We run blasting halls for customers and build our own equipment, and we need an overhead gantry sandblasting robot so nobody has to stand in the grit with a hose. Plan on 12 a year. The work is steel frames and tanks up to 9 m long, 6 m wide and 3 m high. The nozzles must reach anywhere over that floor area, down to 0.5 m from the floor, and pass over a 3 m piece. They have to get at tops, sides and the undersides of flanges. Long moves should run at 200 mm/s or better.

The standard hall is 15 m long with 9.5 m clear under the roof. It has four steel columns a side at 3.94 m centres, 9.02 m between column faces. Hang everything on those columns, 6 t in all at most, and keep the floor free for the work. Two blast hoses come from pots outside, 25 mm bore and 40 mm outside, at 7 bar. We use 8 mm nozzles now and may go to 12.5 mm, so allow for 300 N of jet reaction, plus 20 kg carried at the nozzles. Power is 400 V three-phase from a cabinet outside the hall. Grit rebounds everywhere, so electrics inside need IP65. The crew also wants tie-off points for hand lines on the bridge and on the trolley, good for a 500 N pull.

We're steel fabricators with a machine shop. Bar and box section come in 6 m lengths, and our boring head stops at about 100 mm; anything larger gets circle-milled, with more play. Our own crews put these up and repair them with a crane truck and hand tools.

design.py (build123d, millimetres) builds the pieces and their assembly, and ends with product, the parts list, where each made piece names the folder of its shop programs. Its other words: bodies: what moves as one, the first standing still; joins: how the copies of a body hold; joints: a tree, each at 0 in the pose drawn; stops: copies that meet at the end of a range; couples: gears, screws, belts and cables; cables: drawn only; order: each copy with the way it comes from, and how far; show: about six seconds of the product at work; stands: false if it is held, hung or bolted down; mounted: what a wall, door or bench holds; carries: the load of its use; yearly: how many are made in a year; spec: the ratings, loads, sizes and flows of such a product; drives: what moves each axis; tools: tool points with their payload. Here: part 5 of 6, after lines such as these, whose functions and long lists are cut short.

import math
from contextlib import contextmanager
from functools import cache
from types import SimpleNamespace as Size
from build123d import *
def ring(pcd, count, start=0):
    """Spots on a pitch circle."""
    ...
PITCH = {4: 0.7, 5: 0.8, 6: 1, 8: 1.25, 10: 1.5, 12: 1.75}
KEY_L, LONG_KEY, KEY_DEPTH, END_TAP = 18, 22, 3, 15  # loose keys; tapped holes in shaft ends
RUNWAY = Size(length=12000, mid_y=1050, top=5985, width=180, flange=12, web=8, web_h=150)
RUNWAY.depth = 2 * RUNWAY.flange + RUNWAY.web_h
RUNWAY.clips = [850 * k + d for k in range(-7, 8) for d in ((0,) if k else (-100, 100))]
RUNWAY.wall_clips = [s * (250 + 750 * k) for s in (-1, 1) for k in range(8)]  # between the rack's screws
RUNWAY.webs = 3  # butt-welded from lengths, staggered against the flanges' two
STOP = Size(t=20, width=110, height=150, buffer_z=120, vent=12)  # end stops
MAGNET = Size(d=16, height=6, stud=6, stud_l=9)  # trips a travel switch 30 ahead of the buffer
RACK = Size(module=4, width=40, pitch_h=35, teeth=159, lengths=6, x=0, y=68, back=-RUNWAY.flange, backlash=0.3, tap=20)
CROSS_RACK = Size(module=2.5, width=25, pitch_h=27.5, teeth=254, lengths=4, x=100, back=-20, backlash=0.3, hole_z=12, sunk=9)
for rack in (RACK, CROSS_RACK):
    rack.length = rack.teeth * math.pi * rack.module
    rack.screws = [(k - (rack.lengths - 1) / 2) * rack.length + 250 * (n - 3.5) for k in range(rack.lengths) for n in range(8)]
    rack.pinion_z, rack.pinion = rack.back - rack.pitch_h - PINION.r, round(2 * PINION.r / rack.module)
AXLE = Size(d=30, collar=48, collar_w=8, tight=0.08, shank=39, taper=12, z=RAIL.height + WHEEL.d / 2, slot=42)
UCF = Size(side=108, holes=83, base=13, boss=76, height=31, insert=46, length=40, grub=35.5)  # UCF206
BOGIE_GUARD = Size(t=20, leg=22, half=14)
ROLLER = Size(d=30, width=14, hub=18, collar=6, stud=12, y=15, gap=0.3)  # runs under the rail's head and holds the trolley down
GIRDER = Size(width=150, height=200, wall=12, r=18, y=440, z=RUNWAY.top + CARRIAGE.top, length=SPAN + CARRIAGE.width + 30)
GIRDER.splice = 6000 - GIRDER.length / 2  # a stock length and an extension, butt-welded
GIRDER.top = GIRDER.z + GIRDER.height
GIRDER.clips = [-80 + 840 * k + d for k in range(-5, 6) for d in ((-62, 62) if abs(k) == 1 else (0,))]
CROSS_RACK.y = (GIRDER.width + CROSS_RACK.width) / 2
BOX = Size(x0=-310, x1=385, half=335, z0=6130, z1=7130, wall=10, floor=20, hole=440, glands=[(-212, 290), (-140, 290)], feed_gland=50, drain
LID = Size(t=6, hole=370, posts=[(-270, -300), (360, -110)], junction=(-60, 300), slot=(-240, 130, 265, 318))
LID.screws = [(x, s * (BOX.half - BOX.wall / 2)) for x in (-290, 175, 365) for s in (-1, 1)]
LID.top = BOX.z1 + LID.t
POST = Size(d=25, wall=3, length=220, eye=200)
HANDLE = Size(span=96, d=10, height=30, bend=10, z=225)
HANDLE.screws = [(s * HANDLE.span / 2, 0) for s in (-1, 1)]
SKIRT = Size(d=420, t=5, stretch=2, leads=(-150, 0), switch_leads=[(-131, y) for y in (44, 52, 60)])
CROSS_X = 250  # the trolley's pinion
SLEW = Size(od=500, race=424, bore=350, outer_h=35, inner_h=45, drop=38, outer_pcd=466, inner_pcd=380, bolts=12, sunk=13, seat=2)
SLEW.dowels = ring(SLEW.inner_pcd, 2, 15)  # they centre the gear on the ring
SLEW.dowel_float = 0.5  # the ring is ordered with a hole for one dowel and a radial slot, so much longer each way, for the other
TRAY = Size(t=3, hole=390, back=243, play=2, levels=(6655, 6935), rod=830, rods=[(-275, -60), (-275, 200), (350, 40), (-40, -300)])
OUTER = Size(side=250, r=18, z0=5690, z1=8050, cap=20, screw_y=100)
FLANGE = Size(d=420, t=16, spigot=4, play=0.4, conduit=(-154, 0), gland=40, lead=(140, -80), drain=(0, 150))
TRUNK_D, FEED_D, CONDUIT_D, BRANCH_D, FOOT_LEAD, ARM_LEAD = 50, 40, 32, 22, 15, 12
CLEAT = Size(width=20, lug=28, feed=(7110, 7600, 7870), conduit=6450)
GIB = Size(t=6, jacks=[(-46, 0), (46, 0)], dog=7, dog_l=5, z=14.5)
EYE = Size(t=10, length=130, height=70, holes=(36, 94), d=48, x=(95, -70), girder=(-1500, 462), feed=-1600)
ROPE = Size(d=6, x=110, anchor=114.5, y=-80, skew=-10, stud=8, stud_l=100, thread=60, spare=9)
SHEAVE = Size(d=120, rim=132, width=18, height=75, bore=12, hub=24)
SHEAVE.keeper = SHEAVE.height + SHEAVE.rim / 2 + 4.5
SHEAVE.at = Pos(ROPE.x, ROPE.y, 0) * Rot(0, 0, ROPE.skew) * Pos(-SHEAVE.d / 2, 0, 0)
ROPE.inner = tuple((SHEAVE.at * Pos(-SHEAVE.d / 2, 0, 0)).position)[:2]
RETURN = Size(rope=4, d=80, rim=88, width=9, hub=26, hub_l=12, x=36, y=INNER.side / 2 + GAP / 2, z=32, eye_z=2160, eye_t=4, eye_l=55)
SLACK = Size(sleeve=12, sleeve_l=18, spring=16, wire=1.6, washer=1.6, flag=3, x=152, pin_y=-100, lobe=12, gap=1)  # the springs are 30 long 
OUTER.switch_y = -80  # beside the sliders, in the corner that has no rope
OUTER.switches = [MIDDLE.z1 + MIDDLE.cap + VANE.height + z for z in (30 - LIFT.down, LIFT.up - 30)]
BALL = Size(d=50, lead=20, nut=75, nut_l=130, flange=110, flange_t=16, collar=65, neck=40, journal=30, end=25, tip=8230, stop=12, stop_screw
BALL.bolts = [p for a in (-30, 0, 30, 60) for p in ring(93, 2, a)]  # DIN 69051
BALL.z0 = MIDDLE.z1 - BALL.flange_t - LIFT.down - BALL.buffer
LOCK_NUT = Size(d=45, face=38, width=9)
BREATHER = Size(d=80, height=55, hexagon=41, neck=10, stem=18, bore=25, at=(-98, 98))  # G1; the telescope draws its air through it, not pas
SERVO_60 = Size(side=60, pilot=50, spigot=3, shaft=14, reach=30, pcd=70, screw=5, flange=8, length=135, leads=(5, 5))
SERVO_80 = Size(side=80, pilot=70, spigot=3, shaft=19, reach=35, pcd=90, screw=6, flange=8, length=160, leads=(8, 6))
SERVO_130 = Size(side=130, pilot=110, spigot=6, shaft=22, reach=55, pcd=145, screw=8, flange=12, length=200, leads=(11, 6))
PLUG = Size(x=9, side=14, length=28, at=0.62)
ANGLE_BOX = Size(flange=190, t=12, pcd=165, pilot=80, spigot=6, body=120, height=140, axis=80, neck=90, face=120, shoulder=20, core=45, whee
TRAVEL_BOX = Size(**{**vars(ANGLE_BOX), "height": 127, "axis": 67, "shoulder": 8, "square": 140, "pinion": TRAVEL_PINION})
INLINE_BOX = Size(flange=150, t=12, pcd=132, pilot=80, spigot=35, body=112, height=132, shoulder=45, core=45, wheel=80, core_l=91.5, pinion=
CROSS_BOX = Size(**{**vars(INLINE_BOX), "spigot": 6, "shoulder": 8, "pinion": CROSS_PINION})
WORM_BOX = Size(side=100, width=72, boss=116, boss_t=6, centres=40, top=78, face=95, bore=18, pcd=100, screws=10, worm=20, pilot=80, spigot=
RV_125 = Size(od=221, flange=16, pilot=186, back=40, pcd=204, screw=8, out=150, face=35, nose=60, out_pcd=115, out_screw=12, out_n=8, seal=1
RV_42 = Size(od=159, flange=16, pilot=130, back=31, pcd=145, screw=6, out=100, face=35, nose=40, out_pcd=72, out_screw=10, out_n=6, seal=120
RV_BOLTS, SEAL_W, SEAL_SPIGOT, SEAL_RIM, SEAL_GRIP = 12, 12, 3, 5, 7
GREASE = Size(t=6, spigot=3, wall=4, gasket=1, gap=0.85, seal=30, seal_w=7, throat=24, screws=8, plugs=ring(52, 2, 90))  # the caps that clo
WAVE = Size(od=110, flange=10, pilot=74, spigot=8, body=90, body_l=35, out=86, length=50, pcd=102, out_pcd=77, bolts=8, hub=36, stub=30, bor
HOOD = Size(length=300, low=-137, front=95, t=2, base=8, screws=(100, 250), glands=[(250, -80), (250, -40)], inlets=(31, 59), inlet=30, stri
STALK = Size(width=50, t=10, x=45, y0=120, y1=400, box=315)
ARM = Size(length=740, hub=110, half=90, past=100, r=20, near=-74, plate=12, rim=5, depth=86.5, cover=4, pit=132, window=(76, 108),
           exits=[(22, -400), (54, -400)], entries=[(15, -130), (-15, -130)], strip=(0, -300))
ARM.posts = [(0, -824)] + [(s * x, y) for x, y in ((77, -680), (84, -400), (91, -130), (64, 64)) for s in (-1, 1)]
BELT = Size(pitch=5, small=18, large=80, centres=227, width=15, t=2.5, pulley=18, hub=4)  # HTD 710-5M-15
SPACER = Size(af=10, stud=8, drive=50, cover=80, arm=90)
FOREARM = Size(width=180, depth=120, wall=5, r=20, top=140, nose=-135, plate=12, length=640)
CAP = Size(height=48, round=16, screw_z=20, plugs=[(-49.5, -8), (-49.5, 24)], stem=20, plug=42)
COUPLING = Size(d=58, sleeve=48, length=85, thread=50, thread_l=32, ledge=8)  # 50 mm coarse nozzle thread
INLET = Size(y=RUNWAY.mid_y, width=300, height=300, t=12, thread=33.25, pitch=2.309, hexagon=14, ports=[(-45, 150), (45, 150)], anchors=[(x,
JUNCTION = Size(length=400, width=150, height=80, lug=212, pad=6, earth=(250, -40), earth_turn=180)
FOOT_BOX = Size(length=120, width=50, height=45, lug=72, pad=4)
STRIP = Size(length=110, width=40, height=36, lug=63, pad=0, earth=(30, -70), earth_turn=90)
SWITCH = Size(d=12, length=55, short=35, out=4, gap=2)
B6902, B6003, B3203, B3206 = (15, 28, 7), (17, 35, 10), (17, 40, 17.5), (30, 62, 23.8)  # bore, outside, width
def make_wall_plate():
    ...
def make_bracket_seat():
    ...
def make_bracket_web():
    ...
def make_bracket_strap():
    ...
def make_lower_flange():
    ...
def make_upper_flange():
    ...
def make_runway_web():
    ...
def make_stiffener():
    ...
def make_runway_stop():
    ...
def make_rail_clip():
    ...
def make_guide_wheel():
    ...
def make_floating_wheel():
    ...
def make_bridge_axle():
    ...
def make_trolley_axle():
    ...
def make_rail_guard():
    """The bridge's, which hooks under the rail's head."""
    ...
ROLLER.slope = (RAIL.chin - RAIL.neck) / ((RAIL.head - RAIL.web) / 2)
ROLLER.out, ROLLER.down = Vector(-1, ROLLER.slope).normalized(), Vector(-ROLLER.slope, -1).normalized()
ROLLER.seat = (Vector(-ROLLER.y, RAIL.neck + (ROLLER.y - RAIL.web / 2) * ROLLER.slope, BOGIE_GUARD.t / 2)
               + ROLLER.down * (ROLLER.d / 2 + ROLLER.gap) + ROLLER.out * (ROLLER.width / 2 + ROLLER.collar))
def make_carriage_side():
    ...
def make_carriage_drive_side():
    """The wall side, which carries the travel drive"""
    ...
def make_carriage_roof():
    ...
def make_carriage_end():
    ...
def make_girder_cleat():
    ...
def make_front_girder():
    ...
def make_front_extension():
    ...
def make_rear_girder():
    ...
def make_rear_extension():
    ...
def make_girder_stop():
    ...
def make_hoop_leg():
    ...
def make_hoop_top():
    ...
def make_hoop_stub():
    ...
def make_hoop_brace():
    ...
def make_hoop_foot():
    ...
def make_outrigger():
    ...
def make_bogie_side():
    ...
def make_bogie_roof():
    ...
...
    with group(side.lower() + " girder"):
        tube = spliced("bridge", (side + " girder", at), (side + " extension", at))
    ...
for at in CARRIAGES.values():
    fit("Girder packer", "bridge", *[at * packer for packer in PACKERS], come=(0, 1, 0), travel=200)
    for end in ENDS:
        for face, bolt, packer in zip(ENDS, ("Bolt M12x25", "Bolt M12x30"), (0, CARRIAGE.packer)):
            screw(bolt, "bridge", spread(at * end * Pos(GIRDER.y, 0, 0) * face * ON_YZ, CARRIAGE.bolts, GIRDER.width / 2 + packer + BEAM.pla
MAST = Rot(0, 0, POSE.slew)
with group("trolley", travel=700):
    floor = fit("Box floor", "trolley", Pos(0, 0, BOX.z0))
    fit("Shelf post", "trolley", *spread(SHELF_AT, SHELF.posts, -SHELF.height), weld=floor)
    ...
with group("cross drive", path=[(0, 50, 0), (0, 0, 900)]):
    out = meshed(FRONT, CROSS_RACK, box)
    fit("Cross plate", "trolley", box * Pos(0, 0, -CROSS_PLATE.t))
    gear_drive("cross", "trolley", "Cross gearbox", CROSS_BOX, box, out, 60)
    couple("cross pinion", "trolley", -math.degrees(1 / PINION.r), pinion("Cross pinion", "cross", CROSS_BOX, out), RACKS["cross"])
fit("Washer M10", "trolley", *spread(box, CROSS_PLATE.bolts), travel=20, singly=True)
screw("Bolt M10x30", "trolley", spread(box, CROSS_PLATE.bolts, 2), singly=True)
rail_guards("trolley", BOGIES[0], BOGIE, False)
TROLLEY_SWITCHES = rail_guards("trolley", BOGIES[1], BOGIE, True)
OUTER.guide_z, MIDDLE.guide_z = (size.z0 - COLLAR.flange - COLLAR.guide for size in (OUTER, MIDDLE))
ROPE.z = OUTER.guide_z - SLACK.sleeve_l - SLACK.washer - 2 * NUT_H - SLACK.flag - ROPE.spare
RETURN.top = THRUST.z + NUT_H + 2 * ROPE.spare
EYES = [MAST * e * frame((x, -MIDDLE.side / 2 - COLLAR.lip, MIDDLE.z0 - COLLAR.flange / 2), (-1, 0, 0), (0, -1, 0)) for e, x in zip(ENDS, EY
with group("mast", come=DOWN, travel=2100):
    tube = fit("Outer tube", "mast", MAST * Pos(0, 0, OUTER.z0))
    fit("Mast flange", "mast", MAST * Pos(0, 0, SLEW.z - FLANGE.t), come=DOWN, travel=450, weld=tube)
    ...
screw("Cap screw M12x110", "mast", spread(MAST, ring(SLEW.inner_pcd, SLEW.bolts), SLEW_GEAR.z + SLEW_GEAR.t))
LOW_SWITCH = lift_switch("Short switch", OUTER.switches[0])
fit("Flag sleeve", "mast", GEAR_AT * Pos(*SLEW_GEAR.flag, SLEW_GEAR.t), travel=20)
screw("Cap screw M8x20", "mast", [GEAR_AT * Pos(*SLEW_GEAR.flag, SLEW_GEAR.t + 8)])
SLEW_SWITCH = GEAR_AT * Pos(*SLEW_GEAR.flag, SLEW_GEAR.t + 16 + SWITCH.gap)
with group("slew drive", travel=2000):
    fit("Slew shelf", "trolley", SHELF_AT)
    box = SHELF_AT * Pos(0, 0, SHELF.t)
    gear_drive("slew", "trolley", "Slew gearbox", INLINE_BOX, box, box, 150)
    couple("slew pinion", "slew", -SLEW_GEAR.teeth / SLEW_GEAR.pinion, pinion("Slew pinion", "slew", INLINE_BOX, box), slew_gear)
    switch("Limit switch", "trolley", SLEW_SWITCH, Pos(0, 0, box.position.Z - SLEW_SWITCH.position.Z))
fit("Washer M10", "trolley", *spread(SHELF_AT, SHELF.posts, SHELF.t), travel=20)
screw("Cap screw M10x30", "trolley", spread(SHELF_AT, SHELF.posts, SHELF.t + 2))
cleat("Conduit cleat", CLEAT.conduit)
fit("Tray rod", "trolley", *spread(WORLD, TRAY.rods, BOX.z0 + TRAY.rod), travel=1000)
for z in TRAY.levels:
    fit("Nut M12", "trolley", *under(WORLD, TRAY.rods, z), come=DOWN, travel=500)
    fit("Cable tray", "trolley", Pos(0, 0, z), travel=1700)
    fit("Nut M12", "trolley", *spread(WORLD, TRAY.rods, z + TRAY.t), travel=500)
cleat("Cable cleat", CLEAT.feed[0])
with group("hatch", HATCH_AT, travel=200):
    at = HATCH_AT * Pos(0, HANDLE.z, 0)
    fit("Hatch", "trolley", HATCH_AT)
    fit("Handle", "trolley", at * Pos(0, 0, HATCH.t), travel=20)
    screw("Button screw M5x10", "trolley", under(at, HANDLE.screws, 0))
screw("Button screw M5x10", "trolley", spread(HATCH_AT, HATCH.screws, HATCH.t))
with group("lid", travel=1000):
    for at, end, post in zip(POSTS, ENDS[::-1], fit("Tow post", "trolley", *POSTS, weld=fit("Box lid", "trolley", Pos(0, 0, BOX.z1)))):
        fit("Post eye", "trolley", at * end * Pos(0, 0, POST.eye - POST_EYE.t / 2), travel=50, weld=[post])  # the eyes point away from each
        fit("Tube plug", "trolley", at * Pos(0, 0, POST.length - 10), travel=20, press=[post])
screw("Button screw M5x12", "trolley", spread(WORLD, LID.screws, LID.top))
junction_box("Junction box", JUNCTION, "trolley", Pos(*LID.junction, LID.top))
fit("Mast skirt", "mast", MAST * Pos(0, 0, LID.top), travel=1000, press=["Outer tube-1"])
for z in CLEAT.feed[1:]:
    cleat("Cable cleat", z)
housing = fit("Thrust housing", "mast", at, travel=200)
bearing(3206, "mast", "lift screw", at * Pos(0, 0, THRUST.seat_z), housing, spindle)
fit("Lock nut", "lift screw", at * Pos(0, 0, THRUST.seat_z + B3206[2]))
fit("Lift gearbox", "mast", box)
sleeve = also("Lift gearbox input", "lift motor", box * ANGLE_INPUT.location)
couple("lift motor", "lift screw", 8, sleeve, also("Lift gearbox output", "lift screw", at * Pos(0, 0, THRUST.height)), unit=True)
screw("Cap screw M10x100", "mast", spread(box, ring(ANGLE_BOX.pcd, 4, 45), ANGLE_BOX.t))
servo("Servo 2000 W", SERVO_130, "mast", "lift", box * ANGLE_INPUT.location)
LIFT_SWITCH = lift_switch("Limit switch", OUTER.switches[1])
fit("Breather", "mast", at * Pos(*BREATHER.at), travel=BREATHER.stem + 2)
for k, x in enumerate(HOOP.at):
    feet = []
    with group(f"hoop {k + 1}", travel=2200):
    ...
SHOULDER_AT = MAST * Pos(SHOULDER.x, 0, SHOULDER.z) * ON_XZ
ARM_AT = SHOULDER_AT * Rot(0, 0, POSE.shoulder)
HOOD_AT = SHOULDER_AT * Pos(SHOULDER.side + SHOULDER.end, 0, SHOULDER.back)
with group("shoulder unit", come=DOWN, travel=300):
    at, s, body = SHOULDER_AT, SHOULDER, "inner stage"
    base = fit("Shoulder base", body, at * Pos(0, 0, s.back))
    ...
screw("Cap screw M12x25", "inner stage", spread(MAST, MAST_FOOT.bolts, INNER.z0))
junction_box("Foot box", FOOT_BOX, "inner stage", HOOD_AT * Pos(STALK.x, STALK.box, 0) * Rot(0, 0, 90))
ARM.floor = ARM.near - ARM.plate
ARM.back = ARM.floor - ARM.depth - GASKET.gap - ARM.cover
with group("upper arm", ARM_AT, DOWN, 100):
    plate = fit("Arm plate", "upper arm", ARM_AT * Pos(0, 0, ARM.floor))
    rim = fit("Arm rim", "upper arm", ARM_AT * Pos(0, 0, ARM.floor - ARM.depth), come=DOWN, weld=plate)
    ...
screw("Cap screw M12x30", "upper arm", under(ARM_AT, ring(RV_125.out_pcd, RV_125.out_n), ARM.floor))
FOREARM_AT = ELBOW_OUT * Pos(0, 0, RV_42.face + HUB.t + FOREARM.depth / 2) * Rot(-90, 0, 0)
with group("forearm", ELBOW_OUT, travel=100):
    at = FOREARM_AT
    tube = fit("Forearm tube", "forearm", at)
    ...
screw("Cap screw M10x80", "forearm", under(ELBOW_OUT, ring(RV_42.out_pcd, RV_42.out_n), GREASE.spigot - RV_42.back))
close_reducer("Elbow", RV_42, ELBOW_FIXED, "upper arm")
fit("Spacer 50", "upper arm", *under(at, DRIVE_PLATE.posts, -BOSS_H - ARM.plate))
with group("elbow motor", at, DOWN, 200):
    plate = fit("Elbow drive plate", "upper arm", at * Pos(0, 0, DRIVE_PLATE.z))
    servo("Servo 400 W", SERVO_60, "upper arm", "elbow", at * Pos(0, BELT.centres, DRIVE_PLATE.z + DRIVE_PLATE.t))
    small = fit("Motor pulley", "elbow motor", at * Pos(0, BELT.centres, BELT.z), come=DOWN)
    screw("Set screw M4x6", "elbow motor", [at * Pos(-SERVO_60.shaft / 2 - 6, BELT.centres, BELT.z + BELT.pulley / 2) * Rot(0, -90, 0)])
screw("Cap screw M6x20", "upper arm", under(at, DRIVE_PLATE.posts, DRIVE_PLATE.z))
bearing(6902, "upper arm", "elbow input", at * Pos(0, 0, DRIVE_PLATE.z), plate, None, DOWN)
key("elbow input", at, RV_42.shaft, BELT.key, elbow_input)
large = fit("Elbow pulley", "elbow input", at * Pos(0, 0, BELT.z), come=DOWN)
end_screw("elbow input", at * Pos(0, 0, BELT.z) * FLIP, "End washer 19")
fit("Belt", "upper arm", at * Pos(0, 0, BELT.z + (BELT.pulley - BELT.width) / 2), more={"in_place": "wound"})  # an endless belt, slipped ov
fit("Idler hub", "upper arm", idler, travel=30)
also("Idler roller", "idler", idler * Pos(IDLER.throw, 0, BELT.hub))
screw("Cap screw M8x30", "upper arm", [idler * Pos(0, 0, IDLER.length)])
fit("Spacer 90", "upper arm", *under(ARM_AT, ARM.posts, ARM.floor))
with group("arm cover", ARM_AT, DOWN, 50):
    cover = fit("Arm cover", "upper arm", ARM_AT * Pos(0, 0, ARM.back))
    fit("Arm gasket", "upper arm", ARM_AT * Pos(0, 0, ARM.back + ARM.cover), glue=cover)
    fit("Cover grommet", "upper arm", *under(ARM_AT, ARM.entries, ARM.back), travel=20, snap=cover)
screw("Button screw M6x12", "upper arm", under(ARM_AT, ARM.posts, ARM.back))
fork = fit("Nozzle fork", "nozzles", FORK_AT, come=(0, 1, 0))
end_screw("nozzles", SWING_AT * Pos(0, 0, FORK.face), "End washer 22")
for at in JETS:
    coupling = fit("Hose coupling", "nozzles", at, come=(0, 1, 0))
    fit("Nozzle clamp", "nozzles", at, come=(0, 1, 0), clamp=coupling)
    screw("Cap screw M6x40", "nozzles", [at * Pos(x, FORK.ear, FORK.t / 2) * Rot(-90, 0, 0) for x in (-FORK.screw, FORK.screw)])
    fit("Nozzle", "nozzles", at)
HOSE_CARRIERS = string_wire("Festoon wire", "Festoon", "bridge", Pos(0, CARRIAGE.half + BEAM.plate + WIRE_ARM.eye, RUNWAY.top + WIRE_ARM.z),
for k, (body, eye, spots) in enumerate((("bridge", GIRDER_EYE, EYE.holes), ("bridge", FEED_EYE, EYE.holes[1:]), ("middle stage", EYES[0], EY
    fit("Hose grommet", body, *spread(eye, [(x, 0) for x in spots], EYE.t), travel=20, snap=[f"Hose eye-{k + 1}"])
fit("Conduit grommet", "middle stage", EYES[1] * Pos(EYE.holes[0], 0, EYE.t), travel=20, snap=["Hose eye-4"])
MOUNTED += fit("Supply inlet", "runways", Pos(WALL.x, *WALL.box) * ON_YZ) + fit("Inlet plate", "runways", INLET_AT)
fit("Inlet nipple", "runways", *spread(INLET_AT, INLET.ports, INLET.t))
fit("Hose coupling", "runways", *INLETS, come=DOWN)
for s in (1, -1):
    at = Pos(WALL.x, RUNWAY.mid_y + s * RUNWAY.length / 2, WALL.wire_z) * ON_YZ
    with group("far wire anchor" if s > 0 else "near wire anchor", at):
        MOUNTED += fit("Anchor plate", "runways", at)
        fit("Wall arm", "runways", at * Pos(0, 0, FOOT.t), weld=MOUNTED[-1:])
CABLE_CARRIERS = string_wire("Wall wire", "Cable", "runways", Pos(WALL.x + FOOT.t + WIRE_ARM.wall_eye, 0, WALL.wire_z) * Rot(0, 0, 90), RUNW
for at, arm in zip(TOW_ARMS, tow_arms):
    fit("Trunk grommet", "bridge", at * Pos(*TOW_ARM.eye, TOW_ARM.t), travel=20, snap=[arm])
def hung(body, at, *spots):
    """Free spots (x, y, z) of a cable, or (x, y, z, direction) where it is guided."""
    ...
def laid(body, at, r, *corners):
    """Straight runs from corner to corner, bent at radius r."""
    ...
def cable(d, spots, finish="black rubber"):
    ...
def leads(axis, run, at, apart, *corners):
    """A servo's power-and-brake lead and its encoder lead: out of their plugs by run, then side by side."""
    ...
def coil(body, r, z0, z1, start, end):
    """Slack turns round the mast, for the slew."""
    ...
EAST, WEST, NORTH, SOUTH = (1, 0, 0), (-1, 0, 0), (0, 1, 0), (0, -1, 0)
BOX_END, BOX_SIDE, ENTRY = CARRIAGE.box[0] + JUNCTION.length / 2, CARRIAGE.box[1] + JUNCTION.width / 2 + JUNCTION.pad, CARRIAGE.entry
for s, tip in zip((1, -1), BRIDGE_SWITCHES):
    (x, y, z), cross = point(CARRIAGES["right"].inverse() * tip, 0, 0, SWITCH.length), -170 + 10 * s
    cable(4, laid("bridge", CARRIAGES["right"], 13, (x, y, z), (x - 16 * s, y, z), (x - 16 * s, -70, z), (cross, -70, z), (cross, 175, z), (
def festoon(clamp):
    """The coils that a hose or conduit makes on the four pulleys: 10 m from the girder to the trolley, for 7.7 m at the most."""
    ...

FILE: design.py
# ---------------------------------------------------------------- the trolley's wiring
(FEED_X, ROW), (SWITCH_X, _) = BOX.glands
cable(FEED_D, hung("bridge", CARRIAGES["left"], (BOX_END, 63, ENTRY, EAST), (400, 160, ENTRY, EAST), (480, 160, ENTRY, EAST), (609, 31, ENTRY, SOUTH))
      + hung("bridge", FEED_EYE, (EYE.holes[1], 0, EYE.t, UP)) + hung("bridge", WORLD, (-1450, 640, 6180, (0.2, 0.2, -1)), (-1300, 740, 5830))
      + festoon(0) + hung("trolley", WORLD, (-80, 480, 5780), (FEED_X, ROW, BOX.z0 - 60, UP), (FEED_X, ROW, LID.top, UP)))
leads("slew", 140, WORLD, (6, 6, 0), (70, ROW, 6620), (70, ROW, LID.top))
leads("cross", 50, WORLD, (-7, -7, 0), (CROSS_X + 30, -24, 6570), (CROSS_X + 30, ROW, 6570), (115, ROW, 6570), (115, ROW, LID.top))
for s, tip in zip((1, -1), TROLLEY_SWITCHES):
    (x, y, z), riser = point(tip, 0, 0, SWITCH.length), SWITCH_X + 2.5 * s
    cable(4, laid("trolley", WORLD, 13, (x, y, z), (x - 16 * s, y, z), (x - 16 * s, BOX.half + 10, z), (riser, BOX.half + 10, z), (riser, BOX.half + 10, BOX.z0 - 40),
                  (riser, ROW, BOX.z0 - 40), (riser, ROW, LID.top)))
x, y, z = point(SLEW_SWITCH, 0, 0, SWITCH.length)
cable(4, laid("trolley", WORLD, 13, (x, y, z), (x, y, z + 60), (48, ROW + 15, z + 60), (48, ROW + 15, LID.top)))

# ---------------------------------------------------------------- up the mast to the lift, and down it to the arm; each slew coil lies on a tray
BREAKOUT = (*SKIRT.leads, OUTER.z1 - 150)
LOW_COIL, HIGH_COIL = (z + TRAY.t + d / 2 for z, d in zip(TRAY.levels, (CONDUIT_D, BRANCH_D)))
cable(BRANCH_D, hung("trolley", WORLD, (-30, ROW, LID.top, DOWN), (-95, ROW - 65, HIGH_COIL + 95, (-1, -1, 0))) + coil("trolley", 225, HIGH_COIL + 90, HIGH_COIL + 45, 180, 720)
      + coil("mast", 225, HIGH_COIL + 41, HIGH_COIL, 765, 1215) + hung("mast", MAST, (SKIRT.leads[0], 100, HIGH_COIL, SOUTH))
      + hung("mast", MAST, *[(*SKIRT.leads, z, UP) for z in (HIGH_COIL + 100, *CLEAT.feed)], (*BREAKOUT, UP)))
leads("lift", 45, MAST, (4, 0, 0), (-289, -72, OUTER.z1 + 30), (*SKIRT.leads, OUTER.z1 - 90), BREAKOUT)
TOP_LEAD, LOW_LEAD, *SLACK_LEADS = (point(MAST.inverse() * tip, *outlet) for tip, outlet in (
    (LIFT_SWITCH, (0, 0, SWITCH.length)), (LOW_SWITCH, (SWITCH.d / 2, 0, SWITCH.short - 5)), *[(tip, (0, 0, SWITCH.length)) for tip in SLACK_SWITCHES]))
RISERS = [[start, (*start[:2], start[2] + 30), (*gland, start[2] + 90), (*gland, SLEW.top)] for start, gland in zip(SLACK_LEADS, opposite(*FLANGE.lead))]
RUNS = [[LOW_LEAD, (*LOW_LEAD[:2], LOW_LEAD[2] + 30), (*SKIRT.switch_leads[0], LOW_LEAD[2] + 90)], RISERS[1] + [(*SKIRT.switch_leads[1], SLEW.top + 60)],
        RISERS[0] + [(131, -80, 6200), *[(x, y, 6390) for x, y in ((131, -80), (131, 116), (116, 131), (-116, 131), (-131, 116), SKIRT.switch_leads[2])]]]
for k, run in enumerate([*RUNS, [TOP_LEAD, (TOP_LEAD[0] - 16, *TOP_LEAD[1:])]]):
    x, y, z = BREAKOUT[0] + 6 - 4 * k, math.copysign(7, run[-1][1]), BREAKOUT[2] + 65
    cable(4, laid("mast", MAST, 13, *run, (*run[-1][:2], z), (x, y, z), (x, y, BREAKOUT[2])))
cable(CONDUIT_D, hung("trolley", WORLD, (15, ROW, LID.top, DOWN), (15, ROW, LOW_COIL + 195, DOWN), (-85, ROW - 30, LOW_COIL + 90, (-1, -0.3, 0))) + coil("trolley", 225, LOW_COIL + 105, LOW_COIL + 50, 180, 720)
      + coil("mast", 225, LOW_COIL + 46, LOW_COIL, 765, 1215) + hung("mast", MAST, (FLANGE.conduit[0], 105, LOW_COIL, SOUTH))
      + hung("mast", MAST, *[(*FLANGE.conduit, z, DOWN) for z in (LOW_COIL - 105, CLEAT.conduit, SLEW.z - 40)], (-195, 30, 5730), (-215, 110, 5340))
      + hung("middle stage", MAST, (-235, 200, 5040), (-165, 290, 4600), (-110, 285, 4385), (-30, 325, 4325))
      + hung("middle stage", MAST, (60, 380, 4180, DOWN), (60, 380, 4085, DOWN), (12, 268, 3963, (-0.4, -0.92, 0)), (-35, 156, 4085, UP))  # slack for the lift
      + hung("middle stage", EYES[1], (EYE.holes[0], 0, EYE.t / 2, UP), (EYE.holes[0] + 10, -115, 115, SOUTH))
      + hung("inner stage", HOOD_AT * Pos(STALK.x, STALK.box, 0), (10, -110, -344, SOUTH), (5, -220, -234, UP), (0, -110, -124, NORTH), (0, 0, -STALK.t - 4, UP), (0, 0, 0, UP)))

# ---------------------------------------------------------------- inside the arm
(STRIP_X, STRIP_Y), LEVEL = HOOD.strip, ARM.floor - 20

for x, y in zip(HOOD.inlets, (32, 55)):
    cable(FOOT_LEAD, laid("inner stage", HOOD_AT, 48, (x, STALK.box - FOOT_BOX.length / 2, HOOD.inlet), (x, y, HOOD.inlet), (STRIP_X - STRIP.width / 2, y, HOOD.inlet - 6)))
leads("shoulder", 90, HOOD_AT, (0, 0, 6), (STRIP_X - 40, -7, 22), (STRIP_X - STRIP.width / 2, -7, 22))
for s, gland, entry in zip((1, -1), HOOD.glands, ARM.entries):
    y = STRIP_Y - 20 * s
    cable(ARM_LEAD, laid("inner stage", HOOD_AT, 38, (STRIP_X, y, HOOD.base + STRIP.height), (STRIP_X, y, 95), (*gland, 95), (*gland, -30))
          + hung("inner stage", SHOULDER_AT, (380, gland[1] + 20, -260 + 10 * s)) + hung("upper arm", ARM_AT, (110, -120, -335 + 15 * s))
          + laid("upper arm", ARM_AT, 38, (*entry, ARM.back - 20), (*entry, LEVEL), (10 * s, ARM.strip[1] + STRIP.length / 2, LEVEL)))
leads("elbow", 20, ARM_AT, (PLUG.x, 0, 0), (0, -443.5, ARM.near + 41.7), (0, -443.5, LEVEL), (0, ARM.strip[1] - STRIP.length / 2, LEVEL))
# Each loop to the forearm is 700 long, for a stretch of 550 at the end of the elbow's range.
for k, (axis, run, gland, plug) in enumerate(zip(("wrist", "roll"), (65, 60), ARM.exits[::-1], CAP.plugs)):
    y, shift = -325 + 25 * k, 16 * k
    cable(ARM_LEAD, laid("upper arm", ARM_AT, 38, (0, y, ARM.floor - STRIP.height), (0, y, ARM.floor - 76), (*gland, ARM.floor - 76), (*gland, ARM.near + 25))
          + hung("upper arm", ARM_AT, (70 - shift, -355, shift - 5, (0.3, 1, 0)), (60, -210, shift - 5, NORTH), (40, -150 - shift, 50, UP), (60, -210, 105 - shift, SOUTH),
                 (95 + shift, -350, 100 - 2 * shift, SOUTH))
          + hung("forearm", FOREARM_AT, (*plug, FOREARM.top + CAP.height + CAP.plug, DOWN)))
    leads(axis, run, FOREARM_AT, (2.6, 0, 0), (*plug, 125), (*plug, FOREARM.top + CAP.height - CAP.stem))


# ================================================================ bill of materials
ORANGE, BLUE, DARK, BLACK = "#e2571e paint", "#2c5aa0 paint", "#45474a paint", "blackened steel"
S355, CRMO, DC01, ALU, POM, NBR, FOAM = "structural steel S355", "alloy steel 42CrMo4", "steel DC01", "aluminium 6061-T6", "acetal (POM)", "rubber NBR", "foam"
MADE = [
    (S355, DARK, "Wall plate, Bracket seat, Bracket web, Bracket strap, Lower flange, Upper flange, Runway web, Stiffener, Runway stop, Runway shim, Drive hanger, Hanger pad, Cross plate, Trolley guard, Outrigger, Wire arm, Wall arm, Anchor plate, Inlet plate, "
                 "Middle tube, Middle mouth, Middle cap, Sheave lug, Switch vane, Hose eye, Inner tube, Inner cap, Outer mouth, Outer retainer, Middle retainer, Slew spacer, "
                 "Thrust housing, Wrist head, Outer guide, Middle guide"),
    (S355, ORANGE, "Carriage side, Carriage drive side, Carriage roof, Carriage end, Girder cleat, Girder packer, Front girder, Front extension, Rear girder, Rear extension, "
                   "Girder stop, Rail guard, Bogie side, Bogie roof, Bogie end, Trolley tie, Outer tube, Mast flange, Mast cap, Mast foot, Shoulder top, Shoulder face, Shoulder base, "
                   "Shoulder rim, Shoulder neck, Shoulder end, Arm plate, Arm rim, Arm cover, Elbow boss, Elbow hub, Forearm tube, Forearm nose, Cap tab, Wrist tube, Stop lug, Stop finger"),
    (S355, BLUE, "Hoop leg, Hoop top, Hoop stub, Hoop brace, Hoop foot, Tow arm, Box floor, Box front, Box back, Box end, Box hatch end, Shelf post, Slew shelf, Tow post, "
                 "Box lid, Dog post, Hood base, Box stalk, Post eye"),
    (DC01, BLUE, "Hatch, Shoulder hood, Elbow hood, Elbow shield"),
    (DC01, ORANGE, "Window cover"),
    (S355, "zinc steel", "Rail clip, Gib, Slack flag, Slew dog, Cable tray"),
    (S355, "#a9abab paint", "Wrist cone"),
    (S355, BLACK, "Stop disc, Shaft sleeve, Wrist cap, Nozzle fork, Nozzle clamp, Hose hanger"),
    (CRMO, BLACK, "Guide wheel, Floating wheel, Bridge axle, Trolley axle, Travel pinion, Cross pinion, Slew gear, Slew pinion, Roll pinion, Roll wheel, Swing pinion, Swing wheel, Quill shaft, Wrist shaft, Swing shaft"),
    (ALU, "aluminium", "Elbow drive plate, Motor plate, Elbow seal ring, Shoulder grease cap, Elbow grease cap, Roll skirt"),
    (ALU, ORANGE, "Shoulder seal ring"),
    (POM, "black plastic", "Middle slider, Inner slider"),
    (NBR, "black rubber", "Outer wiper, Middle wiper, Mast skirt, Rail scraper, Stop pad, Shoulder grease gasket, Elbow grease gasket"),
    (FOAM, "black rubber", "Arm gasket, Hood gasket, Cap gasket"),
    ("PA12", "#2c5aa0 plastic", "Forearm cap"),
]
SAME_SHAPE = {"Anchor plate": "Hoop foot", "Inner slider": "Middle slider"}
STANDARDS = {"Cap screw": "ISO4762", "Bolt": "ISO4017", "Button screw": "ISO7380", "Set screw": "ISO4026", "Nut": "ISO4032", "Washer": "ISO7089"}


def threads(d, z0, z1, spots=((0, 0),), at=WORLD, pitch=None, male=False):
    return [{"male": male, "d": d, "pitch": pitch or PITCH[d], "from": point(at, x, y, z0), "to": point(at, x, y, z1)} for x, y in spots]


def motor_threads(s, at):
    return threads(s.screw, 0, -2.5 * s.screw, ring(s.pcd, 4, 45), at)


def end_thread(g):
    end = g.pinion.sunk - g.pinion.length - g.shoulder + 0.5
    return threads(10, end, end + 26)


def cap_threads(rv):
    return threads(4, -rv.back, 12 - rv.back, ring(rv.cap_pcd, GREASE.screws, 22.5))


def unit(name, finish, grams, material="steel", **tapped):
    """The parts of one bought unit, with their grams; its threads are in the first, or in the last."""
    parts = {piece: {"bought": name, "finish": "steel" if k else finish, "material": material, "grams": g} for k, (piece, g) in enumerate(grams.items())}
    for which, listing in tapped.items():
        parts[list(parts)[0 if which == "first" else -1]]["threads"] = listing
    return parts


def servo_unit(watts, volts, amps, torque, case, rotor):
    name = f"AC servo motor {volts} V {watts} W {amps} A, {torque} Nm at 3000 rpm, IP65, with 24 V brake, absolute encoder and thermal protector"
    return unit(name, "black paint", {f"Servo {watts} W": case, f"Servo {watts} W rotor": rotor})


def gearbox_unit(piece, name, grams, **tapped):
    return unit(name, "#55585c paint", dict(zip((piece, piece + " input", piece + " output"), grams)), **tapped)


def bearing_unit(number, kind, grams):
    return unit(f"{kind} {number}-2RS", "steel", {f"Bearing {number} outer": 0.65 * grams, f"Bearing {number} inner": 0.35 * grams})


BOUGHT = {
    **{piece: {"bought": f"{STANDARDS[kind]} {size}"} for piece in AT for kind, _, size in [piece.rpartition(" ")] if kind in STANDARDS},
    **{f"Bearing {number} {race}": {"bought": f"BEARING {number}"} for number in (6003, 6902) for race in ("inner", "outer")},
    "Dowel": {"bought": "ISO2338 8x24"},
    "Long dowel": {"bought": "ISO2338 8x70"},
    "Flag pin": {"bought": "ISO2338 8x60"},
    "Stop pin": {"bought": "ISO2338 20x50"},
    "Tray rod": {"bought": f"ROD M12x{TRAY.rod}"},
    **bearing_unit(3203, "double-row angular contact ball bearing", 96),
    **bearing_unit(3206, "double-row angular contact ball bearing", 290),
    **unit("flange ball bearing unit UCF206", "#2b2e2b paint", {"Flange bearing": 900, "Flange bearing insert": 200},
           last=threads(6, UCF.insert / 2, AXLE.d / 2, [(0, UCF.grub)], ON_YZ)),
    **unit("four-point ball bearing slewing ring 350 x 500, sealed", ORANGE, {"Slewing ring outer": 14500, "Slewing ring inner": 15000}),
    **unit("light rail 18 kg/m, 12 m", "#3a3632 paint", {"Runway rail": 216000}),
    **unit("light rail 18 kg/m, 8.6 m", "#3a3632 paint", {"Girder rail": 155000}),
    **unit("hardened gear rack, module 4, 40 x 39, six 2 m lengths", BLACK, {"Runway rack": 129000}, first=threads(10, 0, RACK.tap, [(x, 0) for x in RACK.screws])),
    **unit("hardened gear rack, module 2.5, 25 x 30, four 2 m lengths", BLACK, {"Girder rack": 42000}),
    **unit("eccentric cam follower 30 x 14, M12 x 1.5, sealed needle bearing", "steel", {"Roller stud": 50, "Counter-roller": 48},
           first=threads(ROLLER.stud, 0, -BOGIE_GUARD.leg, pitch=1.5, male=True)),
    **unit("crane buffer 50 x 40 with M10 stud", "black rubber", {"Buffer": 120}, "rubber", first=threads(10, 0, -STOP.t, male=True)),
    **servo_unit(400, 400, 1.4, 1.27, 1500, 400),
    **servo_unit(750, 400, 2.4, 2.39, 2800, 800),
    **servo_unit(1500, 400, 4.7, 4.8, 6400, 2100),
    **servo_unit(2000, 400, 6, 6.4, 7300, 2500),
    **gearbox_unit("Travel gearbox", "bevel-helical gearbox 50:1, 260 Nm, with keyed input", (8200, 200, 3300), first=motor_threads(SERVO_130, TRAVEL_INPUT.location),
                   last=end_thread(TRAVEL_BOX)),
    **gearbox_unit("Lift gearbox", "hollow-shaft bevel gearbox 8:1, 110 Nm, with keyed input", (7400, 200, 2400), first=motor_threads(SERVO_130, ANGLE_INPUT.location)),
    **gearbox_unit("Cross gearbox", "planetary gearbox 60:1, 230 Nm, with keyed input", (5200, 120, 2700), first=motor_threads(SERVO_80, Pos(0, 0, CROSS_BOX.height)),
                   last=end_thread(CROSS_BOX)),
    **gearbox_unit("Slew gearbox", "planetary gearbox 150:1, 260 Nm, with keyed input", (6200, 120, 2700), first=motor_threads(SERVO_80, Pos(0, 0, INLINE_BOX.height)),
                   last=end_thread(INLINE_BOX)),
    **gearbox_unit("Wrist gearbox", "planetary gearbox size 52, 80:1, 32 Nm, with keyed input and output", (560, 120, 220)),
    **gearbox_unit("Shoulder reducer", "cycloidal reducer size 125, 102:1, 1225 Nm, with main bearings", (5700, 290, 7900), first=cap_threads(RV_125),
                   last=threads(12, RV_125.face, RV_125.face - 22, ring(RV_125.out_pcd, RV_125.out_n))),
    **gearbox_unit("Elbow reducer", "cycloidal reducer size 42, 164:1, 412 Nm, with main bearings", (2700, 250, 3350), first=cap_threads(RV_42)),
    **gearbox_unit("Roll reducer", "hollow strain wave reducer size 25, 100:1, 87 Nm, with crossed rollers and lip seal", (650, 260, 530),
                   last=threads(4, -WAVE.length, 11 - WAVE.length, ring(WAVE.out_pcd, WAVE.bolts))),
    **unit("worm gearbox size 40, 7.5:1, with keyed input", "aluminium", {"Worm gearbox": 1500, "Worm": 300, "Worm wheel": 700},
           first=motor_threads(SERVO_80, WORM_INPUT.location) + threads(6, 0, -14, ring(WORM_BOX.pcd, WORM_BOX.screws))),
    **unit("ball screw 50 x 20 with machined ends, and flanged nut with safety thread", "steel", {"Ball screw": 28500, "Ball nut": 2900},
           first=threads(10, 0, 24, BALL.stop_screws) + threads(BALL.journal, *BALL.thread, pitch=1.5, male=True),
           last=threads(10, BALL.flange_t, 0, BALL.bolts) + threads(6, BALL.nut / 2, BALL.d / 2, [(0, BALL.nipple)], ON_YZ)),
    **unit("self-locking nut KMK6, M30 x 1.5", BLACK, {"Lock nut": 50}, first=threads(BALL.journal, 0, LOCK_NUT.width, pitch=1.5)),
    **unit("wire rope sheave 120 with ball bearing", "zinc steel", {"Sheave": 900, "Sheave hub": 45}),
    **unit("swage stud M8 for 6 mm wire rope", "steel", {"Rope stud": 38}, first=threads(ROPE.stud, 0, ROPE.thread, male=True)),
    **unit("case-hardened mitre gear, module 2.5, 20 teeth", BLACK, {"Mitre gear": 170}),
    **unit("timing pulley HTD 5M, 18 teeth", "aluminium", {"Motor pulley": 25}, "aluminium",
           first=threads(4, -pulley_d(BELT.small) / 2, -SERVO_60.shaft / 2, [(0, BELT.pulley / 2)], ON_YZ)),
    **unit("timing pulley HTD 5M, 80 teeth", "aluminium", {"Elbow pulley": 560}, "aluminium"),
    **unit("timing belt HTD 710-5M-15", "black rubber", {"Belt": 42}, "rubber"),
    **unit("eccentric belt idler 40 with ball bearing", "zinc steel", {"Idler hub": 90, "Idler roller": 60}),
    **unit("parallel key DIN 6885 A 5 x 5 x 18", "steel", {"Key": 3.3}),
    **unit("parallel key DIN 6885 A 5 x 5 x 22", "steel", {"Long key": 4.1}),
    **unit("shaft end washer 10.5 x 34 x 3", BLACK, {"Pinion washer": 19}),
    **unit("shaft end washer 5.3 x 19 x 2", BLACK, {"End washer 19": 4}),
    **unit("shaft end washer 5.3 x 22 x 2", BLACK, {"End washer 22": 5.5}),
    **unit("hardened spacer sleeve 8.2 x 12 x 18", BLACK, {"Collar sleeve": 8.5}),
    **unit("spacer sleeve 8.4 x 13 x 8", "zinc steel", {"Flag sleeve": 5}),
    **unit("double-lip shaft seal 150 x 180 x 12", "black rubber", {"Shoulder seal": 170}, NBR),
    **unit("double-lip shaft seal 100 x 120 x 12", "black rubber", {"Elbow seal": 75}, NBR),
    **unit("double-lip shaft seal 25 x 40 x 7", "black rubber", {"Wrist seal": 9}, NBR),
    **unit("double-lip shaft seal 19 x 30 x 7", "black rubber", {"Input seal": 6}, NBR),
    **unit("ribbed plug for tube 25 x 3", "black plastic", {"Tube plug": 2}, "LDPE"),
    **unit("sealing end cap 58 x 8", "black rubber", {"Sealing plug": 30}, NBR),
    "Circlip": {"bought": "circlip DIN 472 40 x 1.75", "finish": BLACK, "material": "spring steel", "grams": 5, "flexible": True},
    **{f"Spacer {length}": {"bought": f"hexagon spacer M6 x {length}, male and female", "finish": "zinc steel", "material": "steel", "grams": 0.66 * length,
                            "threads": threads(6, 0, -SPACER.stud, male=True) + threads(6, length, length - 14)} for length in (SPACER.drive, SPACER.cover, SPACER.arm)},
    **unit("inductive proximity switch M12, 4 mm range, 24 V, IP67", "chrome", {"Limit switch": 30}, "brass", first=threads(SWITCH.d, 0, SWITCH.length, pitch=1, male=True)),
    **unit("magnetic proximity switch M12, 60 mm range, 24 V, IP67", "chrome", {"Travel switch": 30}, "brass", first=threads(SWITCH.d, 0, SWITCH.length, pitch=1, male=True)),
    **unit("actuating magnet 16 x 6 with M6 stud", "zinc steel", {"Switch magnet": 11}, first=threads(MAGNET.stud, 0, -MAGNET.stud_l, male=True)),
    **unit("thin lock nut M12 x 1", "chrome", {"Switch nut": 4}, "brass", first=threads(SWITCH.d, 0, 4, pitch=1)),
    **unit("earth ring terminal M6, 6 mm2, with serrated washer", "zinc steel", {"Earth lug": 4}, "copper"),
    **unit("eye bolt DIN 580 M12", "zinc steel", {"Tow eye": 180}, first=threads(12, 0, -BOX.floor, male=True)),
    **unit("junction box 400 x 150 x 80, IP66, with 68 two-level terminals 690 V 32 A, a partition between power and signals, and entry plates", "#8d9296 paint", {"Junction box": 4200}),
    **unit("wall box with the power inlet and plugs for the cabinet's cables, 400 V 32 A, IP66", "#8d9296 paint", {"Supply inlet": 4600}),
    **unit("pull-through conduit box 120 x 50 x 45, IP66", "#55585c paint", {"Foot box": 380}, "aluminium"),
    **unit("potted distributor with keyed connectors, 690 V 16 A, sealed IP67", "grey plastic", {"Distributor": 190}, "PA6"),
    **unit("cable clamp 22, two-hole saddle", "black plastic", {"Cable cleat": 22}, "PA6"),
    **unit("cable clamp 32, two-hole saddle", "black plastic", {"Conduit cleat": 30}, "PA6"),
    **unit("gland lock nut M20 x 1.5", "chrome", {"Connector nut": 5}, "brass", first=threads(20, 0, 3, pitch=1.5)),
    **unit("cable gland M20 x 1.5, IP68", "chrome", {"Gland M20": 35}, "brass", first=threads(20, 0, -8, pitch=1.5, male=True)),
    **unit("cable gland M50 x 1.5, IP68", "chrome", {"Gland M50": 210}, "brass", first=threads(BOX.feed_gland, 0, -8, pitch=1.5, male=True)),
    **unit("cable gland M40 x 1.5, IP68", "chrome", {"Gland M40": 140}, "brass", first=threads(FLANGE.gland, 0, -8, pitch=1.5, male=True)),
    **unit("grommet 48 with 40 bore for a 10 mm wall", "black rubber", {"Hose grommet": 14}, "rubber EPDM"),
    **unit("grommet 48 with 32 bore for a 10 mm wall", "black rubber", {"Conduit grommet": 22}, "rubber EPDM"),
    **unit("sealing grommet 20 for a 2 mm wall", "black rubber", {"Hood grommet": 3}, "rubber EPDM"),
    **unit("sealing grommet 20 for a 4 mm wall", "black rubber", {"Cover grommet": 3}, "rubber EPDM"),
    **unit("keyed hybrid connector M23 for one servo, with screened encoder insert and M20 stem, 630 V 8 A, IP67, mated", "#3c3e40 paint", {"Forearm connector": 110}, "zinc", first=threads(20, 0, -CAP.stem, pitch=1.5, male=True)),
    **unit("nozzle holder coupling for 25 x 40 blast hose, 50 mm coarse thread, with its washer and hose screws", "aluminium", {"Hose coupling": 210}, "aluminium",
           first=threads(COUPLING.thread, COUPLING.thread_l, 0, pitch=5.64)),
    **unit("venturi blast nozzle 8 x 110, boron carbide liner, 12 bar", "#77786e plastic", {"Nozzle": 310}, "aluminium",
           first=threads(COUPLING.thread, COUPLING.thread_l, 0, pitch=5.64, male=True)),
    **{piece: {"bought": f"steel wire rope 6 mm x {span / 1000:.1f} m with swaged M8 studs", "finish": "steel", "material": "steel", "grams": round(0.145 * span),
               "threads": [thread for ends in wire_studs(span) for thread in threads(ROPE.stud, *ends, at=ON_YZ, male=True)]} for piece, span in WIRE_SPANS.items()},
    **unit("wire festoon pulley with ball-bearing sheave and three clamps 40", "#55524a paint", {"Festoon pulley": 850, "Festoon sheave": 250}),
    **unit("wire festoon pulley with ball-bearing sheave and one clamp 50", "#55524a paint", {"Cable pulley": 700, "Cable sheave": 250}),
    **unit("grommet 58 with 50 bore for a 10 mm wall", "black rubber", {"Trunk grommet": 17}, "rubber EPDM"),
    **unit("hexagon nipple G1 to 50 mm coarse thread, 25 bore", "zinc steel", {"Inlet nipple": 690},
           first=threads(INLET.thread, 0, -INLET.t, pitch=INLET.pitch, male=True)
           + threads(COUPLING.thread, INLET.hexagon, INLET.hexagon + COUPLING.thread_l, pitch=5.64, male=True)),
    **unit("wire rope sheave 80 with needle bearing and tapped hub", "zinc steel", {"Return sheave": 340, "Return hub": 42}, last=threads(10, RETURN.hub_l, 0)),
    **unit("swage stud M8 for 4 mm wire rope", "steel", {"Return stud": 36}, first=threads(ROPE.stud, 0, ROPE.thread, male=True)),
    **unit("swage eye 8 for 4 mm wire rope", "steel", {"Rope eye": 26}),
    **unit("compression spring 1.6 x 16, 3.5 active coils, ground ends, free length 30, 77 N at 18", BLACK, {"Slack spring": 3.9}, "spring steel"),
    **unit("laminated shim 136 x 20 x 4, peeled to fit", "steel", {"Slider shim": 40}),
    **unit("set screw ISO 4028 M10 x 20, dog point, with locking patch", BLACK, {"Gib screw": 9}, first=threads(10, 20 - GIB.dog_l, 0, male=True)),
    **unit("polyurethane buffer ring 48 x 65 x 20", "black rubber", {"Lift buffer": 32}, "TPU"),
    **unit("air breather filter G1, 10 micron, 720 l/min, with steel cap", "black paint", {"Breather": 300},
           first=threads(INLET.thread, 0, -BREATHER.stem, pitch=INLET.pitch, male=True)),
    **unit("grease nipple DIN 71412 M6", "zinc steel", {"Grease nipple": 3}, first=threads(6, 0, -5.5, male=True)),
    **unit("short inductive proximity switch M12 with side outlet, 4 mm range, 24 V, IP67", "chrome", {"Short switch": 22}, "brass", first=threads(SWITCH.d, 0, SWITCH.short, pitch=1, male=True)),
    **unit("cable gland M16 x 1.5, IP68", "chrome", {"Gland M16": 22}, "brass", first=threads(16, 0, -8, pitch=1.5, male=True)),
    **unit("bow handle 96, tapped M5", "black paint", {"Handle": 30}, "aluminium", first=threads(5, 0, 12, HANDLE.screws)),
}
BOUGHT["Elbow reducer input"]["threads"] = threads(5, -RV_42.reach, END_TAP - RV_42.reach)
for watts, size in ((400, SERVO_60), (750, SERVO_80), (1500, SERVO_130), (2000, SERVO_130)):
    BOUGHT[f"Servo {watts} W rotor"]["threads"] = threads(5, -size.reach, END_TAP - size.reach)


def copies(piece, shape):
    return [at * shape for at in AT[piece]]


if __name__ == "__main__":
    assembly = Compound(children=[
        *copies("Wall plate", make_wall_plate()),  # Wall plate
        *copies("Bracket seat", make_bracket_seat()),  # Bracket seat
        *copies("Bracket web", make_bracket_web()),  # Bracket web
        *copies("Bracket strap", make_bracket_strap()),  # Bracket strap
        *copies("Lower flange", make_lower_flange()),  # Lower flange
        *copies("Runway web", make_runway_web()),  # Runway web
        *copies("Upper flange", make_upper_flange()),  # Upper flange
        *copies("Stiffener", make_stiffener()),  # Stiffener
        *copies("Runway stop", make_runway_stop()),  # Runway stop
        *copies("Bolt M12x25", make_bolt(12, 25)),  # Bolt M12x25
        *copies("Runway rail", make_rail(RUNWAY.length)),  # Runway rail
        *copies("Rail clip", make_rail_clip()),  # Rail clip
        *copies("Bolt M12x30", make_bolt(12, 30)),  # Bolt M12x30
        *copies("Runway rack", make_rack(RACK)),  # Runway rack
        *copies("Buffer", make_buffer()),  # Buffer
        *copies("Switch magnet", make_switch_magnet()),  # Switch magnet
        *copies("Carriage roof", make_carriage_roof()),  # Carriage roof
        *copies("Carriage side", make_carriage_side()),  # Carriage side
        *copies("Carriage drive side", make_carriage_drive_side()),  # Carriage drive side
        *copies("Carriage end", make_carriage_end()),  # Carriage end
        *copies("Girder cleat", make_girder_cleat()),  # Girder cleat
        *copies("Outrigger", make_outrigger()),  # Outrigger
        *copies("Bridge axle", make_bridge_axle()),  # Bridge axle
        *copies("Guide wheel", make_guide_wheel()),  # Guide wheel
        *copies("Flange bearing", make_flange_bearing()),  # Flange bearing
        *copies("Flange bearing insert", make_flange_bearing_insert()),  # Flange bearing insert
        *copies("Set screw M6x8", make_set_screw(6, 8)),  # Set screw M6x8
        *copies("Bolt M10x25", make_bolt(10, 25)),  # Bolt M10x25
        *copies("Travel gearbox", make_angle_gearbox(TRAVEL_BOX, TRAVEL_INPUT)),  # Travel gearbox
        *copies("Travel gearbox input", make_angle_input()),  # Travel gearbox input
        *copies("Travel gearbox output", make_gearbox_output(TRAVEL_BOX)),  # Travel gearbox output
        *copies("Cap screw M10x25", make_cap_screw(10, 25)),  # Cap screw M10x25
        *copies("Servo 1500 W", make_servo(SERVO_130)),  # Servo 1500 W
        *copies("Servo 1500 W rotor", make_servo_rotor(SERVO_130)),  # Servo 1500 W rotor
        *copies("Cap screw M8x25", make_cap_screw(8, 25)),  # Cap screw M8x25
        *copies("Travel pinion", make_travel_pinion()),  # Travel pinion
        *copies("Pinion washer", make_plain_ring(10.5, 34, 3)),  # Pinion washer
        *copies("Bolt M10x20", make_bolt(10, 20)),  # Bolt M10x20
        *copies("Junction box", make_junction_box(JUNCTION)),  # Junction box
        *copies("Cap screw M6x12", make_cap_screw(6, 12)),  # Cap screw M6x12
        *copies("Earth lug", make_earth_lug()),  # Earth lug
        *copies("Cap screw M6x10", make_cap_screw(6, 10)),  # Cap screw M6x10
        *copies("Rail guard", make_rail_guard()),  # Rail guard
        *copies("Bolt M8x20", make_bolt(8, 20)),  # Bolt M8x20
        *copies("Floating wheel", make_floating_wheel()),  # Floating wheel
        *copies("Travel switch", make_rod(SWITCH.d, SWITCH.length)),  # Travel switch

        *copies("Switch nut", make_nut(SWITCH.d, True)),  # Switch nut
        *copies("Rear girder", make_rear_girder()),  # Rear girder
        *copies("Rear extension", make_rear_extension()),  # Rear extension
        *copies("Hose eye", make_hose_eye()),  # Hose eye
        *copies("Girder stop", make_girder_stop()),  # Girder stop
        *copies("Girder rail", make_rail(GIRDER.length)),  # Girder rail
        *copies("Front girder", make_front_girder()),  # Front girder
        *copies("Front extension", make_front_extension()),  # Front extension
        *copies("Girder rack", make_rack(CROSS_RACK)),  # Girder rack
        *copies("Box floor", make_box_floor()),  # Box floor
        *copies("Shelf post", make_shelf_post()),  # Shelf post
        *copies("Box front", make_box_front()),  # Box front
        *copies("Box back", make_box_back()),  # Box back
        *copies("Box end", make_box_end()),  # Box end
        *copies("Trolley tie", make_trolley_tie()),  # Trolley tie
        *copies("Box hatch end", make_box_hatch_end()),  # Box hatch end
        *copies("Bogie roof", make_bogie_roof()),  # Bogie roof
        *copies("Bogie side", make_bogie_side()),  # Bogie side
        *copies("Bogie end", make_bogie_end()),  # Bogie end
        *copies("Trolley axle", make_trolley_axle()),  # Trolley axle
        *copies("Slewing ring outer", make_slew_outer()),  # Slewing ring outer
        *copies("Slewing ring inner", make_slew_inner()),  # Slewing ring inner
        *copies("Cap screw M12x40", make_cap_screw(12, 40)),  # Cap screw M12x40
        *copies("Gland M20", make_gland(20, 12)),  # Gland M20
        *copies("Tow eye", make_tow_eye()),  # Tow eye
        *copies("Slew spacer", make_slew_spacer()),  # Slew spacer
        *copies("Slew gear", make_slew_gear()),  # Slew gear
        *copies("Cross gearbox", make_inline_gearbox(CROSS_BOX)),  # Cross gearbox
        *copies("Cross gearbox input", make_input_sleeve(SERVO_80)),  # Cross gearbox input
        *copies("Cross gearbox output", make_gearbox_output(CROSS_BOX)),  # Cross gearbox output
        *copies("Cap screw M8x20", make_cap_screw(8, 20)),  # Cap screw M8x20
        *copies("Servo 750 W", make_servo(SERVO_80)),  # Servo 750 W
        *copies("Servo 750 W rotor", make_servo_rotor(SERVO_80)),  # Servo 750 W rotor
        *copies("Cap screw M6x20", make_cap_screw(6, 20)),  # Cap screw M6x20
        *copies("Outer tube", make_outer_tube()),  # Outer tube
        *copies("Mast flange", make_mast_flange()),  # Mast flange
        *copies("Outer mouth", make_outer_mouth()),  # Outer mouth
        *copies("Mast cap", make_mast_cap()),  # Mast cap
        *copies("Middle tube", make_middle_tube()),  # Middle tube
        *copies("Middle mouth", make_middle_mouth()),  # Middle mouth
        *copies("Middle cap", make_middle_cap()),  # Middle cap
        *copies("Sheave lug", make_sheave_lug()),  # Sheave lug
        *copies("Switch vane", make_switch_vane()),  # Switch vane
        *copies("Ball screw", make_ball_screw()),  # Ball screw
        *copies("Ball nut", make_ball_nut()),  # Ball nut
        *copies("Stop disc", make_stop_disc()),  # Stop disc
        *copies("Cap screw M12x30", make_cap_screw(12, 30)),  # Cap screw M12x30
        *copies("Cap screw M10x35", make_cap_screw(10, 35)),  # Cap screw M10x35
        *copies("Middle slider", make_middle_slider()),  # Middle slider
        *copies("Cap screw M8x35", make_cap_screw(8, 35)),  # Cap screw M8x35
        *copies("Sheave hub", make_plain_ring(SHEAVE.bore + 0.1, SHEAVE.hub, SHEAVE.width)),  # Sheave hub
        *copies("Sheave", make_sheave(SHEAVE, SHEAVE.width - 2, ROPE.d)),  # Sheave
        *copies("Bolt M12x50", make_bolt(12, 50)),  # Bolt M12x50
        *copies("Nut M12", make_nut(12)),  # Nut M12
        *copies("Inner tube", make_inner_tube()),  # Inner tube
        *copies("Inner cap", make_inner_cap()),  # Inner cap
        *copies("Mast foot", make_mast_foot()),  # Mast foot
        *copies("Inner slider", make_middle_slider()),  # Inner slider
        *copies("Rope stud", make_rod(ROPE.stud, ROPE.stud_l)),  # Rope stud
        *copies("Nut M8", make_nut(8)),  # Nut M8
        *copies("Middle guide", make_middle_guide()),  # Middle guide
        *copies("Middle wiper", make_middle_wiper()),  # Middle wiper
        *copies("Collar sleeve", make_plain_ring(8.2, SLACK.sleeve, SLACK.sleeve_l)),  # Collar sleeve
        *copies("Middle retainer", make_middle_retainer()),  # Middle retainer
        *copies("Cap screw M6x40", make_cap_screw(6, 40)),  # Cap screw M6x40
        *copies("Outer guide", make_outer_guide()),  # Outer guide
        *copies("Outer wiper", make_outer_wiper()),  # Outer wiper
        *copies("Outer retainer", make_outer_retainer()),  # Outer retainer
        *copies("Gland M40", make_gland(FLANGE.gland, CONDUIT_D)),  # Gland M40
        *copies("Cap screw M12x110", make_cap_screw(12, 110)),  # Cap screw M12x110
        *copies("Flag sleeve", make_plain_ring(8.4, 13, 8)),  # Flag sleeve
        *copies("Slew shelf", make_slew_shelf()),  # Slew shelf
        *copies("Slew gearbox", make_inline_gearbox(INLINE_BOX)),  # Slew gearbox
        *copies("Slew gearbox input", make_input_sleeve(SERVO_80)),  # Slew gearbox input
        *copies("Slew gearbox output", make_gearbox_output(INLINE_BOX)),  # Slew gearbox output
        *copies("Slew pinion", make_slew_pinion()),  # Slew pinion
        *copies("Limit switch", make_rod(SWITCH.d, SWITCH.length)),  # Limit switch
        *copies("Washer M10", make_plain_ring(10.5, 20, 2)),  # Washer M10
        *copies("Cap screw M10x30", make_cap_screw(10, 30)),  # Cap screw M10x30
        *copies("Conduit cleat", make_cleat(CONDUIT_D, FLANGE.conduit)),  # Conduit cleat
        *copies("Cable cleat", make_cleat(BRANCH_D, SKIRT.leads)),  # Cable cleat
        *copies("Hatch", make_hatch()),  # Hatch
        *copies("Button screw M5x10", make_button_screw(5, 10)),  # Button screw M5x10
        *copies("Box lid", make_box_lid()),  # Box lid
        *copies("Tow post", make_tow_post()),  # Tow post
        *copies("Post eye", make_post_eye()),  # Post eye
        *copies("Tube plug", make_rod(POST.d - 2 * POST.wall + 0.1, 10)),  # Tube plug
        *copies("Button screw M5x12", make_button_screw(5, 12)),  # Button screw M5x12
        *copies("Mast skirt", make_mast_skirt()),  # Mast skirt
        *copies("Thrust housing", make_thrust_housing()),  # Thrust housing
        *copies("Bearing 3206 outer", make_bearing_ring(B3206, True)),  # Bearing 3206 outer
        *copies("Bearing 3206 inner", make_bearing_ring(B3206, False)),  # Bearing 3206 inner
        *copies("Lock nut", make_lock_nut()),  # Lock nut
        *copies("Lift gearbox", make_angle_gearbox(ANGLE_BOX, ANGLE_INPUT)),  # Lift gearbox
        *copies("Lift gearbox input", make_angle_input()),  # Lift gearbox input
        *copies("Lift gearbox output", make_hollow_output()),  # Lift gearbox output
        *copies("Cap screw M10x100", make_cap_screw(10, 100)),  # Cap screw M10x100
        *copies("Servo 2000 W", make_servo(SERVO_130)),  # Servo 2000 W
        *copies("Servo 2000 W rotor", make_servo_rotor(SERVO_130)),  # Servo 2000 W rotor
        *copies("Hoop top", make_hoop_top()),  # Hoop top
        *copies("Hoop leg", make_hoop_leg()),  # Hoop leg
        *copies("Hoop brace", make_hoop_brace()),  # Hoop brace
        *copies("Hoop stub", make_hoop_stub()),  # Hoop stub
        *copies("Hoop foot", make_hoop_foot()),  # Hoop foot
        *copies("Shoulder base", make_shoulder_base()),  # Shoulder base
        *copies("Shoulder rim", make_shoulder_rim()),  # Shoulder rim
        *copies("Shoulder neck", make_shoulder_neck()),  # Shoulder neck
        *copies("Shoulder face", make_shoulder_face()),  # Shoulder face
        *copies("Shoulder top", make_shoulder_top()),  # Shoulder top
        *copies("Shoulder end", make_shoulder_end()),  # Shoulder end
        *copies("Hood base", make_hood_base()),  # Hood base
        *copies("Box stalk", make_box_stalk()),  # Box stalk
        *copies("Dowel", make_rod(8, 24)),  # Dowel
        *copies("Worm gearbox", make_worm_gearbox()),  # Worm gearbox
        *copies("Worm", make_worm()),  # Worm
        *copies("Worm wheel", make_worm_wheel()),  # Worm wheel
        *copies("Cap screw M6x16", make_cap_screw(6, 16)),  # Cap screw M6x16
        *copies("Shoulder reducer", make_cycloidal_case(RV_125)),  # Shoulder reducer
        *copies("Shoulder reducer input", make_shoulder_input()),  # Shoulder reducer input
        *copies("Shoulder reducer output", make_cycloidal_output(RV_125, False)),  # Shoulder reducer output
        *copies("Shoulder seal ring", make_shoulder_seal_ring()),  # Shoulder seal ring
        *copies("Shoulder seal", make_plain_ring(RV_125.out, RV_125.seal, SEAL_W)),  # Shoulder seal
        *copies("Distributor", make_distributor()),  # Distributor
        *copies("Shoulder hood", make_shoulder_hood()),  # Shoulder hood
        *copies("Button screw M4x10", make_button_screw(4, 10)),  # Button screw M4x10
        *copies("Hood grommet", make_grommet(HOOD.t, FOOT_LEAD)),  # Hood grommet
        *copies("Cap screw M12x25", make_cap_screw(12, 25)),  # Cap screw M12x25
        *copies("Foot box", make_junction_box(FOOT_BOX)),  # Foot box
        *copies("Arm plate", make_arm_plate()),  # Arm plate
        *copies("Arm rim", make_arm_rim()),  # Arm rim
        *copies("Elbow boss", make_elbow_boss()),  # Elbow boss
        *copies("Elbow reducer", make_cycloidal_case(RV_42)),  # Elbow reducer
        *copies("Elbow reducer input", make_elbow_input()),  # Elbow reducer input
        *copies("Elbow reducer output", make_cycloidal_output(RV_42, True)),  # Elbow reducer output
        *copies("Elbow seal ring", make_elbow_seal_ring()),  # Elbow seal ring
        *copies("Elbow seal", make_plain_ring(RV_42.out, RV_42.seal, SEAL_W)),  # Elbow seal
        *copies("Cap screw M6x35", make_cap_screw(6, 35)),  # Cap screw M6x35
        *copies("Spacer 80", make_spacer(SPACER.cover)),  # Spacer 80
        *copies("Hood gasket", make_hood_gasket()),  # Hood gasket
        *copies("Elbow hood", make_elbow_hood()),  # Elbow hood
        *copies("Elbow shield", make_elbow_shield()),  # Elbow shield
        *copies("Button screw M6x12", make_button_screw(6, 12)),  # Button screw M6x12
        *copies("Forearm tube", make_forearm_tube()),  # Forearm tube
        *copies("Forearm nose", make_forearm_nose()),  # Forearm nose
        *copies("Elbow hub", make_elbow_hub()),  # Elbow hub
        *copies("Cap tab", make_cap_tab()),  # Cap tab
        *copies("Roll reducer", make_roll_case()),  # Roll reducer
        *copies("Roll reducer input", make_wave_generator()),  # Roll reducer input
        *copies("Roll reducer output", make_roll_output()),  # Roll reducer output
        *copies("Roll wheel", make_roll_wheel()),  # Roll wheel
        *copies("Set screw M4x8", make_set_screw(4, 8)),  # Set screw M4x8
        *copies("Wrist tube", make_wrist_tube()),  # Wrist tube
        *copies("Wrist cone", make_wrist_cone()),  # Wrist cone
        *copies("Wrist head", make_wrist_head()),  # Wrist head
        *copies("Wrist gearbox", make_wrist_gearbox()),  # Wrist gearbox
        *copies("Wrist gearbox input", make_wrist_gearbox_socket()),  # Wrist gearbox input
        *copies("Wrist gearbox output", make_wrist_gearbox_socket()),  # Wrist gearbox output
